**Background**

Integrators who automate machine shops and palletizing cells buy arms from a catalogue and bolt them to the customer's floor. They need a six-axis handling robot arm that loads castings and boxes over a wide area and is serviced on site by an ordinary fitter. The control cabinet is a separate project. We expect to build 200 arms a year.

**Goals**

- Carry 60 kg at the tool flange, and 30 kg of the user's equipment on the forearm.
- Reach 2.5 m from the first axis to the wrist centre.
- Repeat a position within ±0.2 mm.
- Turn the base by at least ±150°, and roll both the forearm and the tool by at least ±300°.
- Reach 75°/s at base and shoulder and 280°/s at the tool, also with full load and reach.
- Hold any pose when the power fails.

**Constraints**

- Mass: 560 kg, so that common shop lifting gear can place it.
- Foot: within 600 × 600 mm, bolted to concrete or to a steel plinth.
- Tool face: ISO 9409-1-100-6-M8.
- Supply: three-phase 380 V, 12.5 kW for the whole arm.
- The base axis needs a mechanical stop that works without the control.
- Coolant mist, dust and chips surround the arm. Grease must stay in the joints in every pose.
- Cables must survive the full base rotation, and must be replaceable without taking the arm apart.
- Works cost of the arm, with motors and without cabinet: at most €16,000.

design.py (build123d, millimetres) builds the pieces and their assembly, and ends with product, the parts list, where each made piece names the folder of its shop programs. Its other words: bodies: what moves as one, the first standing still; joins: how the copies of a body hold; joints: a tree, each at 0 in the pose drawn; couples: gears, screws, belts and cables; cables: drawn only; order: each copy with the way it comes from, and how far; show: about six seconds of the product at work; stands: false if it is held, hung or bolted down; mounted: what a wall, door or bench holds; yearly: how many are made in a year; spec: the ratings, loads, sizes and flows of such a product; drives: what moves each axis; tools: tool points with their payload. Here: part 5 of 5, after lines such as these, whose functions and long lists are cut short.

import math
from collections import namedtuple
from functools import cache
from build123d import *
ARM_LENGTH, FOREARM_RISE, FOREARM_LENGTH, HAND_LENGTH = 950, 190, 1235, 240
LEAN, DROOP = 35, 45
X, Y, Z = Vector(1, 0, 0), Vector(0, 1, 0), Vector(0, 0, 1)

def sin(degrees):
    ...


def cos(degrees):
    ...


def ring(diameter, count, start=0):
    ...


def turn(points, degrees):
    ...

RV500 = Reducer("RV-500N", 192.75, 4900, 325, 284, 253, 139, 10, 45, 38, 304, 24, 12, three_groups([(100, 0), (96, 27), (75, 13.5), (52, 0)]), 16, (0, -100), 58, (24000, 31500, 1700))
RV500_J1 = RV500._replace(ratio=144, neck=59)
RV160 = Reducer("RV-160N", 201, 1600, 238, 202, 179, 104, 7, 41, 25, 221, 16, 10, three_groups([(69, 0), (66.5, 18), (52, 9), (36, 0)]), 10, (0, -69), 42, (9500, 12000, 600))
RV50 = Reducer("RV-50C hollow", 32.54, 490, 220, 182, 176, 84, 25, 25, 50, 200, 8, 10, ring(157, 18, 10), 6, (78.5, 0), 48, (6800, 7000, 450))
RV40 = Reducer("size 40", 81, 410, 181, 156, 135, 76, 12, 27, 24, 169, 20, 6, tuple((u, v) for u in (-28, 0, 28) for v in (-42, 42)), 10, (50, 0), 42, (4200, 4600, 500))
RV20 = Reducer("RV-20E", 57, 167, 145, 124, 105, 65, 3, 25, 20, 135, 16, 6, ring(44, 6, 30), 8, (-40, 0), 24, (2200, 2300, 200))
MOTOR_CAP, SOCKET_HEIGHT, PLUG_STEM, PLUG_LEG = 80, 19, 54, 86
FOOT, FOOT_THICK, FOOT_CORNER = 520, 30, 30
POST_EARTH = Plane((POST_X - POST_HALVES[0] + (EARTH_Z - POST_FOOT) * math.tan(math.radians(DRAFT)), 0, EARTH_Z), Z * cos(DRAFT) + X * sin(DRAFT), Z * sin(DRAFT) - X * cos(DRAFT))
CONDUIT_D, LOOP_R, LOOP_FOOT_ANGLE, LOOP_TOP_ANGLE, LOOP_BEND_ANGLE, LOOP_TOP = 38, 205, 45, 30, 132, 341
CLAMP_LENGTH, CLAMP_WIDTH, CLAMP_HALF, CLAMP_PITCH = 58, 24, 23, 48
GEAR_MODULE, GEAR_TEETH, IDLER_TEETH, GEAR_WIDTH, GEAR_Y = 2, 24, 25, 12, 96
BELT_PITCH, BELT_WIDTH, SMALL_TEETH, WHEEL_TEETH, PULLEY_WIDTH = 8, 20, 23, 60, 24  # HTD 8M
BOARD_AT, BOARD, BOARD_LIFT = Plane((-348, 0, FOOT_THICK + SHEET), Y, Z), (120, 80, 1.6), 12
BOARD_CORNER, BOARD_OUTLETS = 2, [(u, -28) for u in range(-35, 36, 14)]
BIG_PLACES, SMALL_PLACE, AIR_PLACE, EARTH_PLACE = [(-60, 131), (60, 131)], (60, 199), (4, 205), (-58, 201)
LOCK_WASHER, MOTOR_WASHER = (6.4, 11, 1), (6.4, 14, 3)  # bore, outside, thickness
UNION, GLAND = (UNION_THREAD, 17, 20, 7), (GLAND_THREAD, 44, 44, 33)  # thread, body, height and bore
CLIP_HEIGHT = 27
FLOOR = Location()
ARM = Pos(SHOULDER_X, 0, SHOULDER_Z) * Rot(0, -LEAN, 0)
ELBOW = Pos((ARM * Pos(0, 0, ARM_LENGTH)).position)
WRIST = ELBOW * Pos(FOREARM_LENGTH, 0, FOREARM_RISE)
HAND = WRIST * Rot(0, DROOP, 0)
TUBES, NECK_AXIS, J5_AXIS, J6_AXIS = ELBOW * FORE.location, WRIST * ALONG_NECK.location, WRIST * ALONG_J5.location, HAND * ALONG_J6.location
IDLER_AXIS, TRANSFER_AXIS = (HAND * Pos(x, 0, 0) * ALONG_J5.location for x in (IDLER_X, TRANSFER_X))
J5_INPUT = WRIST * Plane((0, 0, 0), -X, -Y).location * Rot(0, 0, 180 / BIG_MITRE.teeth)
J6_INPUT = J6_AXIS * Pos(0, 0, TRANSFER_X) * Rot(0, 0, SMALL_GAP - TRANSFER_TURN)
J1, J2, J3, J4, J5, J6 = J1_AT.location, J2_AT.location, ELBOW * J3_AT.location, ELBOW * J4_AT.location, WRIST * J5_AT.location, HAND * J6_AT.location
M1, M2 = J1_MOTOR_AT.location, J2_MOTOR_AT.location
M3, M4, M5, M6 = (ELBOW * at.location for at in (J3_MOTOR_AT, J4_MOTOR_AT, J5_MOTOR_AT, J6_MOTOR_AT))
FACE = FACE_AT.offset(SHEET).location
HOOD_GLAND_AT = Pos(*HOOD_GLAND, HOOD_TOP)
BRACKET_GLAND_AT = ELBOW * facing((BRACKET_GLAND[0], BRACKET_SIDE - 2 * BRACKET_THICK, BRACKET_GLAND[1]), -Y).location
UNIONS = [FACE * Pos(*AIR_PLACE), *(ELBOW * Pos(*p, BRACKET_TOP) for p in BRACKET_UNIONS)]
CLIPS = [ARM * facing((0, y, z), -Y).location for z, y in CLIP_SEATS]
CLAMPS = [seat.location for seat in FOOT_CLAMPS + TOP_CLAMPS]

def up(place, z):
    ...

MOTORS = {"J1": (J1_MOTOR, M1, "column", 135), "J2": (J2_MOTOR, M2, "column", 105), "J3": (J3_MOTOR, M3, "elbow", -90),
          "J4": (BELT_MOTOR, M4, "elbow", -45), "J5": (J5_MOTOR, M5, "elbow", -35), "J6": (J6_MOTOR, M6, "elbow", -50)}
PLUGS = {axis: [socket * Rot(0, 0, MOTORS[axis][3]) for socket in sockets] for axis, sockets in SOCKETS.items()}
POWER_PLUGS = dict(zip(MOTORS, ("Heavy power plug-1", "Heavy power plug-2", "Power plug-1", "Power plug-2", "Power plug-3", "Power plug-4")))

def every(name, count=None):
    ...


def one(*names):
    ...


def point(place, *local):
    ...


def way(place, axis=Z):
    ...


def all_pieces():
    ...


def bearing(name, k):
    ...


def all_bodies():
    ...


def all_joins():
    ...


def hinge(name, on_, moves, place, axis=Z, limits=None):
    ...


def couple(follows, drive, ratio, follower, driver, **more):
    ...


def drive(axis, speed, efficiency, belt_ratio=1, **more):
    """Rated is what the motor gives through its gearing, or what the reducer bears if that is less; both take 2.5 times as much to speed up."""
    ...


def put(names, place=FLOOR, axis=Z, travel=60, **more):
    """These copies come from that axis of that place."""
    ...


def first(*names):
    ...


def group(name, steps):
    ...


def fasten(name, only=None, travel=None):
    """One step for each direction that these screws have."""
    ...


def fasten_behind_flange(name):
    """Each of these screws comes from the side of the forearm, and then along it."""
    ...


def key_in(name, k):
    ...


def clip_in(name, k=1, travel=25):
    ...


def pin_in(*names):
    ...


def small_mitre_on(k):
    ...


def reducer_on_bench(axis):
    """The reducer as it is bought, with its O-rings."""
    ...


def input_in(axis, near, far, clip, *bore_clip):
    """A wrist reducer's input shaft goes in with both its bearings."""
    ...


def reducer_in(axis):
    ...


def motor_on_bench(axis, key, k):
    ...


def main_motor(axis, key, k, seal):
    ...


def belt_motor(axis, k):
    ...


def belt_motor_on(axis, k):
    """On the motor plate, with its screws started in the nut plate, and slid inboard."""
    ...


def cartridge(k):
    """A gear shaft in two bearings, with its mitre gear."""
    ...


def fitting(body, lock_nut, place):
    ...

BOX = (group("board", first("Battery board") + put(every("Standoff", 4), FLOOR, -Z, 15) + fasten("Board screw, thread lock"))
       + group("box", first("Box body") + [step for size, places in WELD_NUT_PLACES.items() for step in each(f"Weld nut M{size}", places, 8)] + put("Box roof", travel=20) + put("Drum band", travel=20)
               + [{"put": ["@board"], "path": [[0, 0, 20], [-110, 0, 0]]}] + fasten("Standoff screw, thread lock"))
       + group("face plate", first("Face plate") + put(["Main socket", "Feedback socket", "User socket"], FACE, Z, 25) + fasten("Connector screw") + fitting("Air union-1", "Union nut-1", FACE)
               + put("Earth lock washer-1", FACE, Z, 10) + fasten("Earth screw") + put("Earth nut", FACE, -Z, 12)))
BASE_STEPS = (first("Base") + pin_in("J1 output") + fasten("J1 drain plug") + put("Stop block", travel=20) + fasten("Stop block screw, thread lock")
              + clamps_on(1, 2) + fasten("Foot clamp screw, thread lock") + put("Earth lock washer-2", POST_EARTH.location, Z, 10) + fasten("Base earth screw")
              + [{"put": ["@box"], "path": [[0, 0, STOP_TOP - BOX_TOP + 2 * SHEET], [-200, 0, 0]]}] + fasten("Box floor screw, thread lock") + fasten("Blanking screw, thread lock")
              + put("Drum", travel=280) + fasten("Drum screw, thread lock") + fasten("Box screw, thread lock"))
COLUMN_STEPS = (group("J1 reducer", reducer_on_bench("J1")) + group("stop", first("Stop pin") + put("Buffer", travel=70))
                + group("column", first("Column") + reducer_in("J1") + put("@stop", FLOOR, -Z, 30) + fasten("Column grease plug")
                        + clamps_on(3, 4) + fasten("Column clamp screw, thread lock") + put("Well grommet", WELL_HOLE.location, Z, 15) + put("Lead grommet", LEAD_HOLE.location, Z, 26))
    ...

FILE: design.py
ARM_STEPS = group("arm", first("Lower arm") + pin_in("J2 output", "J3 output")) + put("@arm", J2, Z, 80) + fasten("J2 output screw") + fasten("Arm grease plug") + put(every("Conduit clip", 2), J2, Z, 80) + fasten("Clip screw, thread lock")
ELBOW_STEPS = (group("J3 reducer", reducer_on_bench("J3"))
               + group("elbow", first("Elbow housing") + reducer_in("J3") + put("Dowel-1", TUBES, -Z, 15) + pin_in("plate", "collar") + put("Collar", TUBES, Z, 20) + fasten_behind_flange("Collar screw") + fasten("Elbow grease plug")
                       + put("Lip seal 50-2", TUBES, Z, 65) + put(bearing("6009", 2), TUBES, Z, 60) + clip_in("Bore circlip 75"))
               + put("@elbow", J3, -Z, 60) + fasten("J3 output screw")
               + group("outer tube", first("Outer tube") + put(bearing("6009", 1), TUBES, -Z, 60) + key_in("Key 8x5x25", 1) + put("J4 wheel", TUBES, -Z, 45) + fasten("Wheel set screw, thread lock") + clip_in("Circlip 45", 1))
               + put("@outer tube", TUBES, -Z, 600) + key_in("Key 8x5x25", 2) + put("J4 reducer input", TUBES, Z, 130) + clip_in("Circlip 45", 2, 80)
               + group("J4 reducer", reducer_on_bench("J4") + fasten("J4 drain plug")) + reducer_in("J4")
               + group("steady ring", first("Steady ring") + put(bearing("6032", 1), TUBES, -Z, 30) + put("Steady seal", TUBES, -Z, 15) + put("Steady O-ring", TUBES, -Z, 10))
               + group("extension", first("Extension") + pin_in("J4 output", "wrist") + put("@steady ring", TUBES, -Z, 35)) + put("@extension", TUBES, Z, 20) + fasten_behind_flange("J4 output screw"))
# The inner 6006 goes into the bare cartridge. The sleeve is pressed into it from the rear, against a tube on its inner ring; the outer 6006 follows, with the sleeve's end on the anvil.
NECK_STEPS = group("neck cartridge", first("Neck cartridge") + put("Sleeve seal", NECK_AXIS, -Z, 80) + put(bearing("6006", 3), NECK_AXIS, -Z, 80) + put("Pinion sleeve", NECK_AXIS, Z, 270)
                   + put("Sleeve spacer", NECK_AXIS, -Z, 70) + put(bearing("6006", 2), NECK_AXIS, -Z, 35)
                   + clip_in("Bore circlip 55") + put("J5 gear shim-1", NECK_AXIS, -Z, 25) + key_in("Key 5x5x14", 1) + put("J5 mitre gear-1", NECK_AXIS, -Z, 25) + fasten("Sleeve gear set screw, thread lock")
                   + put(bearing("6801", 2), NECK_AXIS, Z, 80) + put("Pinion seal", NECK_AXIS, Z, 70) + put("Pinion shaft", NECK_AXIS, Z, 180) + put("Gear spacer-4", NECK_AXIS, -Z, 115) + put("Gear spacer-3", NECK_AXIS, -Z, 75)
                   + put(bearing("6801", 1), NECK_AXIS, -Z, 30) + small_mitre_on(1) + put("Neck O-ring", NECK_AXIS, -Z, 30))
# The wrist is built up on the swing housing, whose block stands on the press's table and so bears the idler's stud. The cross cartridge is pressed into the 6909
# while the wrist body is empty, against a tube that comes through the barrel. Neck cartridge and J5 reducer follow.
WRIST_STEPS = (NECK_STEPS + cartridge(1) + cartridge(2)
               + group("J5 reducer", reducer_on_bench("J5") + input_in("J5", "6907", "6004", "Circlip 35", "Bore circlip 55", 2)
                       + put("J5 gear shim-2", J5_INPUT, -Z, 25) + key_in("Key 5x5x14", 2) + put("J5 mitre gear-2", J5_INPUT, -Z, 25) + fasten("J5 gear set screw, thread lock"))
               + group("J6 reducer", reducer_on_bench("J6") + input_in("J6", "6903", "6901", "Circlip 17", "Bore circlip 30") + small_mitre_on(4) + fasten("J6 drain plug"))
               + group("tool flange", first("Tool flange") + put("Drive pin", J6, -Z, 15)) + group("side plate", first("Side plate") + pin_in("J5 output"))
               + group("idler", first("Idler") + put(bearing("6001", 5), IDLER_AXIS, Z, 15) + clip_in("Bore circlip 28", 3))
               + group("wrist body", first("Wrist body") + fasten("Wrist grease plug") + pin_in("J5 case") + put(bearing("6909", 1), J5_AXIS, Z, 35) + put("Lip seal 50-1", J5_AXIS, Z, 15))
               + group("wrist", first("Swing housing") + put("Idler stud", J5_AXIS, Z, 40) + put("Dowel-2", J5_AXIS, -Z, 15) + pin_in("hand")
                       + put("@cartridge 2", J5_AXIS, Z, 110) + fasten("Gear cartridge screw", [4, 5, 6]) + reducer_in("J6") + put("@tool flange", J6, Z, 20) + fasten("J6 output screw, thread lock") + fasten("Hand grease plug")
                       + put("@wrist body", J5_AXIS, -Z, 230) + put("@cartridge 1", J5_AXIS, Z, 110) + fasten("Gear cartridge screw", [1, 2, 3])
                       + put("@idler", J5_AXIS, Z, 20) + clip_in("Circlip 12") + put("Gear cover", J5_AXIS, Z, 20) + fasten("Gear cover screw, thread lock")
                       + put("@neck cartridge", NECK_AXIS, Z, 300) + fasten("Neck cartridge screw") + put("@J5 reducer", J5, Z, 110) + fasten("J5 case screw")
                       + put("@side plate", J5, Z, 30) + fasten("J5 output screw") + fasten("Side plate screw")))
# Both belts go on their tubes' pulleys while the case is open. The plate then comes with its two belt motors, their pulleys' teeth first, each in sight of a hand hole.
# The 6006 in its bell is pressed on the middle tube by a sleeve through the bell, with an anvil at the tube's far end; its circlip goes the same way.
MOTOR_STEPS = (put("J4 belt", TUBES, -Z, 70) + group("J5 pulley", first("J5 pulley") + put("J5 belt", TUBES, Z, 30))
               + group("middle tube", first("Middle tube") + put("Pulley flange", TUBES, -Z, 70) + key_in("Key 5x5x25", 1) + put("@J5 pulley", TUBES, -Z, 70) + fasten("Tube pulley set screw, thread lock"))
               + put("@middle tube", TUBES, -Z, 1000)
               + belt_motor("J4", 1) + belt_motor("J5", 2)
               + group("bell", first("J6 bell") + put(bearing("6006", 1), TUBES, Z, 25) + clip_in("Bore circlip 55", 3))
               + group("motor plate", first("Motor plate") + put("@bell", TUBES, -Z, 20) + fasten("Bell screw, thread lock") + belt_motor_on("J4", 1) + belt_motor_on("J5", 2))
               + put("@motor plate", TUBES, -Z, 80) + fasten("Motor plate screw") + clip_in("Circlip 30", 1, 80) + put("Belt cover", FLOOR, Y, 20) + fasten("Belt cover screw, thread lock")
               + put("@wrist", TUBES, Z, 170) + fasten_behind_flange("Wrist screw")
               + group("inner shaft", first("Inner shaft") + clip_in("Snap ring 17", 1) + put(bearing("6703", 1), TUBES, Z, 300) + clip_in("Snap ring 17", 2)
                       + key_in("Key 6x6x20", 4) + put("Coupling", TUBES, -Z, 30) + fasten("Coupling set screw, thread lock", [2]))
               + group("J6 motor", motor_on_bench("J6", "Key 6x6x20", 3) + put("@inner shaft", TUBES, Z, 30) + fasten("Coupling set screw, thread lock", [1]))
               + put("@J6 motor", TUBES, -Z, 1050) + fasten("J6 motor screw")
               + main_motor("J3", "Key 6x6x40", 1, "Lip seal 40"))
DRESS_STEPS = (put(["Front bar", "Rear bar"], travel=20) + fasten("Bar screw, thread lock")
               + group("bracket", first("Cable bracket") + fitting("Conduit gland-2", "Gland nut-2", BRACKET_GLAND_AT) + fitting("Air union-2", "Union nut-2", FLOOR) + fitting("Signal socket-1", "Union nut-3", FLOOR))
               + put("@bracket", travel=80) + fasten("Bracket screw, thread lock")
               + [step for k, (axis, plugs) in enumerate(PLUGS.items(), 1) for copy, plug in zip((POWER_PLUGS[axis], f"Encoder plug-{k}"), plugs) for step in put(copy, plug, Z, 15)]
               + put("Arm cover", J2, Z, 30) + fasten("Arm cover screw, thread lock"))

# ---- Cables
ORANGE, GREEN, EARTH, SIGNAL_D = "#c87a3a rubber", "#1f9a3c rubber", "#7fb52a rubber", 6
POWER_D, MAIN_POWER_D = 9, 11  # four cores of 1.5 and of 2.5 mm2, with a pair for the brake


def run(link, place, *points):
    return [(link, (place * Pos(p)).position) for p in points]


def cable(d, finish, start, stations, end):
    """A cable through stations (link, point); start and end are its directions there."""
    chords = [(b - a).normalized() for (_, a), (_, b) in zip(stations, stations[1:])]
    ways = [Vector(start), *((a + b).normalized() for a, b in zip(chords, chords[1:])), Vector(end)]
    return {"d": d, "finish": finish, "through": [[link, [round(v, 1) for v in p], [round(v, 3) for v in w]] for (link, p), w in zip(stations, ways)]}

def rolling_loop(hand, out=0, high=0):
    """From a clamp on the foot, round the pedestal and back to a clamp under the column; out and high are the place in the conduit.
    The bend rolls half as far as J1 turns, 85 degrees either way."""
    low, top = FOOT_THICK + CLAMP_HALF + high, LOOP_TOP - CLAMP_HALF - high
    polar = lambda angle, z: (-(LOOP_R + out) * cos(angle), hand * (LOOP_R + out) * sin(angle), z)
    bend = [polar(LOOP_BEND_ANGLE + math.degrees((top - low) / 2 * sin(t) / LOOP_R), (low + top) / 2 - (top - low) / 2 * cos(t)) for t in range(0, 181, 45)]
    return (run("base", FLOOR, *(polar(angle, low) for angle in range(LOOP_FOOT_ANGLE, LOOP_BEND_ANGLE, 29)), *bend[:2])
            + run("column", FLOOR, *bend[2:], *(polar(angle, top) for angle in range(LOOP_TOP_ANGLE, LOOP_BEND_ANGLE, 34)[::-1])))


def loop_conduit(hand):
    """A conduit with a steel spiral, stiff enough to carry its upper leg."""
    ends = [Vector(sin(angle), hand * cos(angle), 0) * way_ for angle, way_ in ((LOOP_FOOT_ANGLE, 1), (LOOP_TOP_ANGLE, -1))]
    return cable(CONDUIT_D, "black rubber", ends[0], rolling_loop(hand), ends[1])


def drum_loop(socket, hand, out, high):
    """A lead from a socket in the box, past the post and through a loop's conduit."""
    start, ahead = (FACE * Pos(*socket, -16)).position, (CLAMPS[hand < 0] * Pos(out, hand * 45, CLAMP_HALF + high)).position
    return run("base", FLOOR, start, (-270, hand * (82 + out), 0.3 * start.Z + 0.7 * ahead.Z), ahead) + rolling_loop(hand, out, high)


def lead(axis, power, stations, start):
    """A power lead with the brake's cores, or an encoder lead, that ends in its plug; it leaves that in a bow and not a kink."""
    plug = PLUGS[axis][0 if power else 1]
    tip = run(MOTORS[axis][2], plug, (PLUG_LEG, 0, SOCKET_HEIGHT + PLUG_STEM))
    d = (MAIN_POWER_D if axis < "J3" else POWER_D) if power else SIGNAL_D
    return cable(d, ORANGE if power else GREEN, start, stations + tip, way(plug, -X))


def column_lead(axis, power, lane, *points):
    return lead(axis, power, drum_loop(BIG_PLACES[not power], 1, *lane) + run("column", FLOOR, *points), X)


def from_gland(u, v, *points):
    return run("elbow", BRACKET_GLAND_AT, (u, v, GLAND[2]), (u, v, -12)) + run("elbow", ELBOW, *points)


def to_conduit(d, finish, socket, u, v):
    """The leads of J3 to J6 run as one power and one encoder bundle; they go on inside the conduit and fan out at its far gland."""
    return cable(d, finish, X, drum_loop(socket, -1, -u, -v) + run("column", HOOD_GLAND_AT, (u + 13, v - 11, -113), (u + 2, v + 4, -70), (u, v, -12), (u, v, GLAND[2])), Z)


def battery_lead(outlet, pin):
    """From an outlet of the battery board to its pins in the encoder socket."""
    u, v = BIG_PLACES[1][0] + pin[0], BIG_PLACES[1][1] + pin[1]
    return cable(2.5, "red plastic", Z, run("base", up(BOARD_AT.location, BOARD_LIFT), (*outlet, BOARD[2]), (*outlet, 30)) + run("base", FACE, (u, v, -45), (u, v, -16)), -X)


# The conduit slides in the two clips of the lower arm, by about 70 mm, and so gives its slack to J2 or J3; its points there are fixed on the arm
CONDUIT = (run("column", HOOD_GLAND_AT, (0, 0, GLAND[2])) + run("column", FLOOR, (-183, -72, 556), (-104, -146, 576), (39, -264, 568), (177, -366, 557))
           + run("arm", FLOOR, (230, -387, 620), (198, -354, 726)) + [station for clip_at in CLIPS for station in run("arm", clip_at, (0, 0, CLIP_HEIGHT))] + run("arm", FLOOR, (-246, -315, 1342))
           + run("elbow", FLOOR, (-365, -319, 1512), (-395, -301, 1585), (-355, -240, 1640), (-270, -140, 1678)) + run("elbow", BRACKET_GLAND_AT, (0, 0, GLAND[2])))

# Supply rails, all from the cabinet, which is left out (3 x 380 V, 12.5 kW; six drives, brake supply, two-channel stop circuit that cuts drives and brakes):
#   motor power, 380 V: J1 12 A (30 peak), J2 16.5 A (41 peak), J3 6.6 A (17 peak), J4 to J6 3.5 A (9 peak) each, a peak for 3 s at most; Main socket-1 (46 A poles for J1, J2 and earth, 23 A for J3, 13 A for the rest),
#     orange leads, Heavy power plugs (46 A) on J1 and J2, Power plugs (30 A) on J3 to J6
#   brakes, 24 V, 1 A each: two cores of the same orange leads
#   encoders, 5 V, 0.2 A each, RS-485: Feedback socket, green leads, Encoder plugs 1 to 6
#   encoder memory, 3.6 V, 0.4 mA: two lithium cells on the battery board, each with its fuse and diode, six red leads into the encoder harness at the Feedback socket
#   user signals, 24 V, 2 A: User socket to Signal socket; air, 6 bar: Air union-1 to Air union-2; earth: Main socket-1 to the Earth screw and on to the Base earth screw, and a core of each orange lead
CABLES = [cable(CONDUIT_D, "black rubber", Z, CONDUIT, Y), loop_conduit(1), loop_conduit(-1),
          column_lead("J1", True, (-6, -2), (-195, 54, 328), (-197, 36, 364), (-178, 39, 391), (-148, 42, 397), (-120, 56, 400), (-106, 92, 424), (-130, 96, 464)),
          column_lead("J1", False, (4, -11), (-203, 54, 336), (-207, 36, 372), (-184, 36, 401), (-148, 36, 405), (-116, 48, 412), (-100, 100, 450), (-110, 96, 520)),
          column_lead("J2", True, (6, 2), (-206, 50, 324), (-206, 24, 360), (-180, 27, 390), (-148, 30, 394), (-114, 52, 388), (-96, 108, 382), (-50, 130, 379), (70, 108, 379), (150, 68, 382), (186, 78, 385),
                      (196, 112, 387), (208, 148, 386), (250, 160, 384), (350, 160, 378), (404, 170, 388), (416, 184, 428)),
          column_lead("J2", False, (-4, 11), (-196, 50, 316), (-190, 30, 356), (-172, 36, 383), (-148, 37, 386), (-122, 60, 385), (-104, 112, 390), (-50, 138, 390), (70, 112, 390), (150, 74, 393), (186, 82, 395),
                      (196, 112, 396), (206, 152, 396), (250, 168, 396), (340, 178, 394), (415, 212, 408), (440, 248, 452), (418, 258, 490)),
          to_conduit(18, ORANGE, BIG_PLACES[0], -6, 0), to_conduit(12, GREEN, BIG_PLACES[1], 9.5, 0),
          to_conduit(SIGNAL_D, "grey rubber", SMALL_PLACE, 4, 11), to_conduit(6, "blue plastic", AIR_PLACE, 4, -11),
          lead("J3", True, from_gland(-5.4, -5.4, (30, 42, 272), (-40, 66, 232), (-90, 67, 160), (-128, 68, 70), (-152, 78, -50), (-135, 92, -120)), Y),
          lead("J3", False, from_gland(0, -13, (30, 40, 262), (-48, 68, 214), (-100, 72, 130), (-122, 105, 30), (-132, 155, -65), (-115, 175, -105)), Y),
          lead("J4", True, from_gland(5.4, 5.4, (42, 48, 286), (5, 67, 250), (-24, 92, 208), (-36, 150, 197), (-44, 205, 184), (-36, 246, 180)), Y),
          lead("J4", False, from_gland(13, 0, (46, 54, 280), (-10, 68, 258), (-64, 95, 222), (-98, 160, 197), (-114, 224, 188)), Y),
          lead("J5", True, from_gland(5.4, -5.4, (40, 48, 272), (-15, 66, 228), (-55, 68, 165), (-80, 100, 105), (-86, 165, 72), (-78, 215, 52), (-52, 252, 54)), Y),
          lead("J5", False, from_gland(0, 13, (34, 44, 284), (-25, 66, 248), (-72, 68, 188), (-96, 95, 126), (-122, 165, 82), (-132, 228, 62)), Y),
          lead("J6", True, from_gland(-5.4, 5.4, (28, 36, 282), (-15, 46, 270), (-70, 66, 260), (-114, 90, 272), (-112, 92, 308)), Y),
          lead("J6", False, from_gland(-13, 0, (22, 30, 276), (-20, 40, 258), (-100, 56, 254), (-170, 82, 260), (-190, 88, 290)), Y),
          cable(4, EARTH, X, run("base", FACE, (BIG_PLACES[0][0], BIG_PLACES[0][1] + 17, -16), (EARTH_PLACE[0], 175, -46), (*EARTH_PLACE, -11)), -X),
          cable(4, EARTH, X, run("base", FACE, (*EARTH_PLACE, -11), (EARTH_PLACE[0] / 2, 185, -75)) + run("base", POST_EARTH.location, (0, 0, LOCK_WASHER[2] + 6)), X),
          *(battery_lead(outlet, pin) for outlet, pin in zip(BOARD_OUTLETS, turn(ring(34, 24)[:6], -80))),
          cable(6, "blue plastic", Y, from_gland(0, 0, (50, 24, 304)) + run("elbow", UNIONS[1], (0, 0, -12)), Z),
          cable(SIGNAL_D, "grey rubber", Y, from_gland(9, 9, (52, 42, 298)) + run("elbow", UNIONS[2], (0, 0, -12)), Z)]


product = {
    "name": "Six-axis handling robot arm, 60 kg, 2.5 m",
    "yearly": 200,
    "pieces": all_pieces(),
    "bodies": all_bodies(),
    "joins": all_joins(),
    "joints": [hinge("J1", "base", "column", FLOOR, Z, [-170, 170]), hinge("J2", "column", "arm", ARM, Y, [LEAN - 90, LEAN + 165]), hinge("J3", "arm", "elbow", ELBOW, Y, [-145 - LEAN, 84 - LEAN]),
               hinge("J4", "elbow", "forearm", TUBES, Z, [-360, 360]), hinge("J5", "forearm", "hand", WRIST, Y, [-125 - DROOP, 125 - DROOP]), hinge("J6", "hand", "flange", J6, Z, [-360, 360]),
               hinge("J1 rotor", "column", "J1 rotor", M1, -Z), hinge("J2 rotor", "column", "J2 rotor", M2, -Z), hinge("J3 rotor", "elbow", "J3 rotor", M3, -Z),
               hinge("J4 rotor", "elbow", "J4 rotor", M4), hinge("J4 tube", "elbow", "J4 tube", TUBES),
               hinge("J5 rotor", "elbow", "J5 rotor", M5), hinge("J5 tube", "forearm", "J5 tube", TUBES), hinge("J5 input", "forearm", "J5 input", J5_AXIS),
               hinge("J6 rotor", "elbow", "J6 rotor", TUBES), hinge("cross shaft", "hand", "cross shaft", J5_AXIS), hinge("idler", "hand", "idler", IDLER_AXIS),
               hinge("transfer shaft", "hand", "transfer shaft", TRANSFER_AXIS), hinge("J6 input", "hand", "J6 input", J6_INPUT)],
    "couples": [couple("J1 rotor", "J1", -RV500_J1.ratio, "J1 reducer input", "J1 reducer output", unit=True),
                couple("J2 rotor", "J2", RV500.ratio, "J2 reducer input", "J2 reducer output", unit=True),
                couple("J3 rotor", "J3", -RV160.ratio, "J3 reducer input", "J3 reducer output", unit=True),
                couple("J4 tube", "J4", -RV50.ratio, "J4 reducer input", "J4 reducer output", unit=True),
                {"follows": "J4 rotor", "drive": "J4 tube", "between": one("Motor pulley-1", "J4 wheel"), "belt": "J4 belt-1"},
                couple("J5 input", "J5", RV40.ratio, "J5 reducer input", "J5 reducer output", unit=True),
                couple("J5 tube", "J5 input", -1, "J5 mitre gear-1", "J5 mitre gear-2"),
                # The J5 motor also turns with J4, and the J6 motor with J4 and J5; each couple names the one joint that leads
                {"follows": "J5 rotor", "drive": "J5 tube", "between": one("Motor pulley-2", "J5 pulley"), "belt": "J5 belt-1"},
                couple("J6 input", "J6", RV20.ratio, "J6 reducer input", "J6 reducer output", unit=True),
                couple("transfer shaft", "J6 input", -1, "J6 mitre gear-3", "J6 mitre gear-4"),
                couple("idler", "transfer shaft", -GEAR_TEETH / IDLER_TEETH, "Idler", "Gear shaft-2"),
                couple("cross shaft", "idler", -IDLER_TEETH / GEAR_TEETH, "Gear shaft-1", "Idler"),
                couple("J6 rotor", "cross shaft", 1, "J6 mitre gear-1", "J6 mitre gear-2")],
    "drives": [drive("J1", 83, 0.85), drive("J2", 83, 0.85), drive("J3", 104, 0.85), drive("J4", 212, 0.8, WHEEL_TEETH / SMALL_TEETH),
               drive("J5", 222, 0.8, **{"with": "J4"}), drive("J6", 315, 0.8, **{"with": "J5"})],
    "tools": [{"on": "Tool flange-1", "at": point(HAND, HAND_LENGTH, 0, 0), "payload_kg": 60}],
    "cables": CABLES,
    "order": BOX + BASE_STEPS + COLUMN_STEPS + ARM_STEPS + ELBOW_STEPS + WRIST_STEPS + MOTOR_STEPS + DRESS_STEPS,
    "show": [{"move": {"J1": -50, "J2": 60, "J3": -15}, "seconds": 1.3},
             {"move": {"J2": 85, "J3": -40, "J6": 100}, "seconds": 0.8},
             {"move": {"J2": 55, "J3": -20}, "seconds": 0.6},
             {"move": {"J1": 60, "J2": 60, "J3": -55, "J4": 100, "J5": -100, "J6": -280}, "seconds": 1.9},
             {"move": {"J1": 0, "J2": 0, "J3": 0, "J4": 0, "J5": 0, "J6": 0}, "seconds": 1.5}],
    "stands": False,
    "mounted": ["Base-1"],
    # The 30 kg that the forearm may carry besides the payload are held by longer screws through the two bars.
    "spec": {"grams": 560000, "volts": 380, "watts": 12500, "mates": [["Tool flange-1", "PCD 100"]],
             "loads": [{"on": "Tool flange-1", "newtons": 600}, {"on": "Front bar-1", "newtons": 150}, {"on": "Rear bar-1", "newtons": 150}]},
}
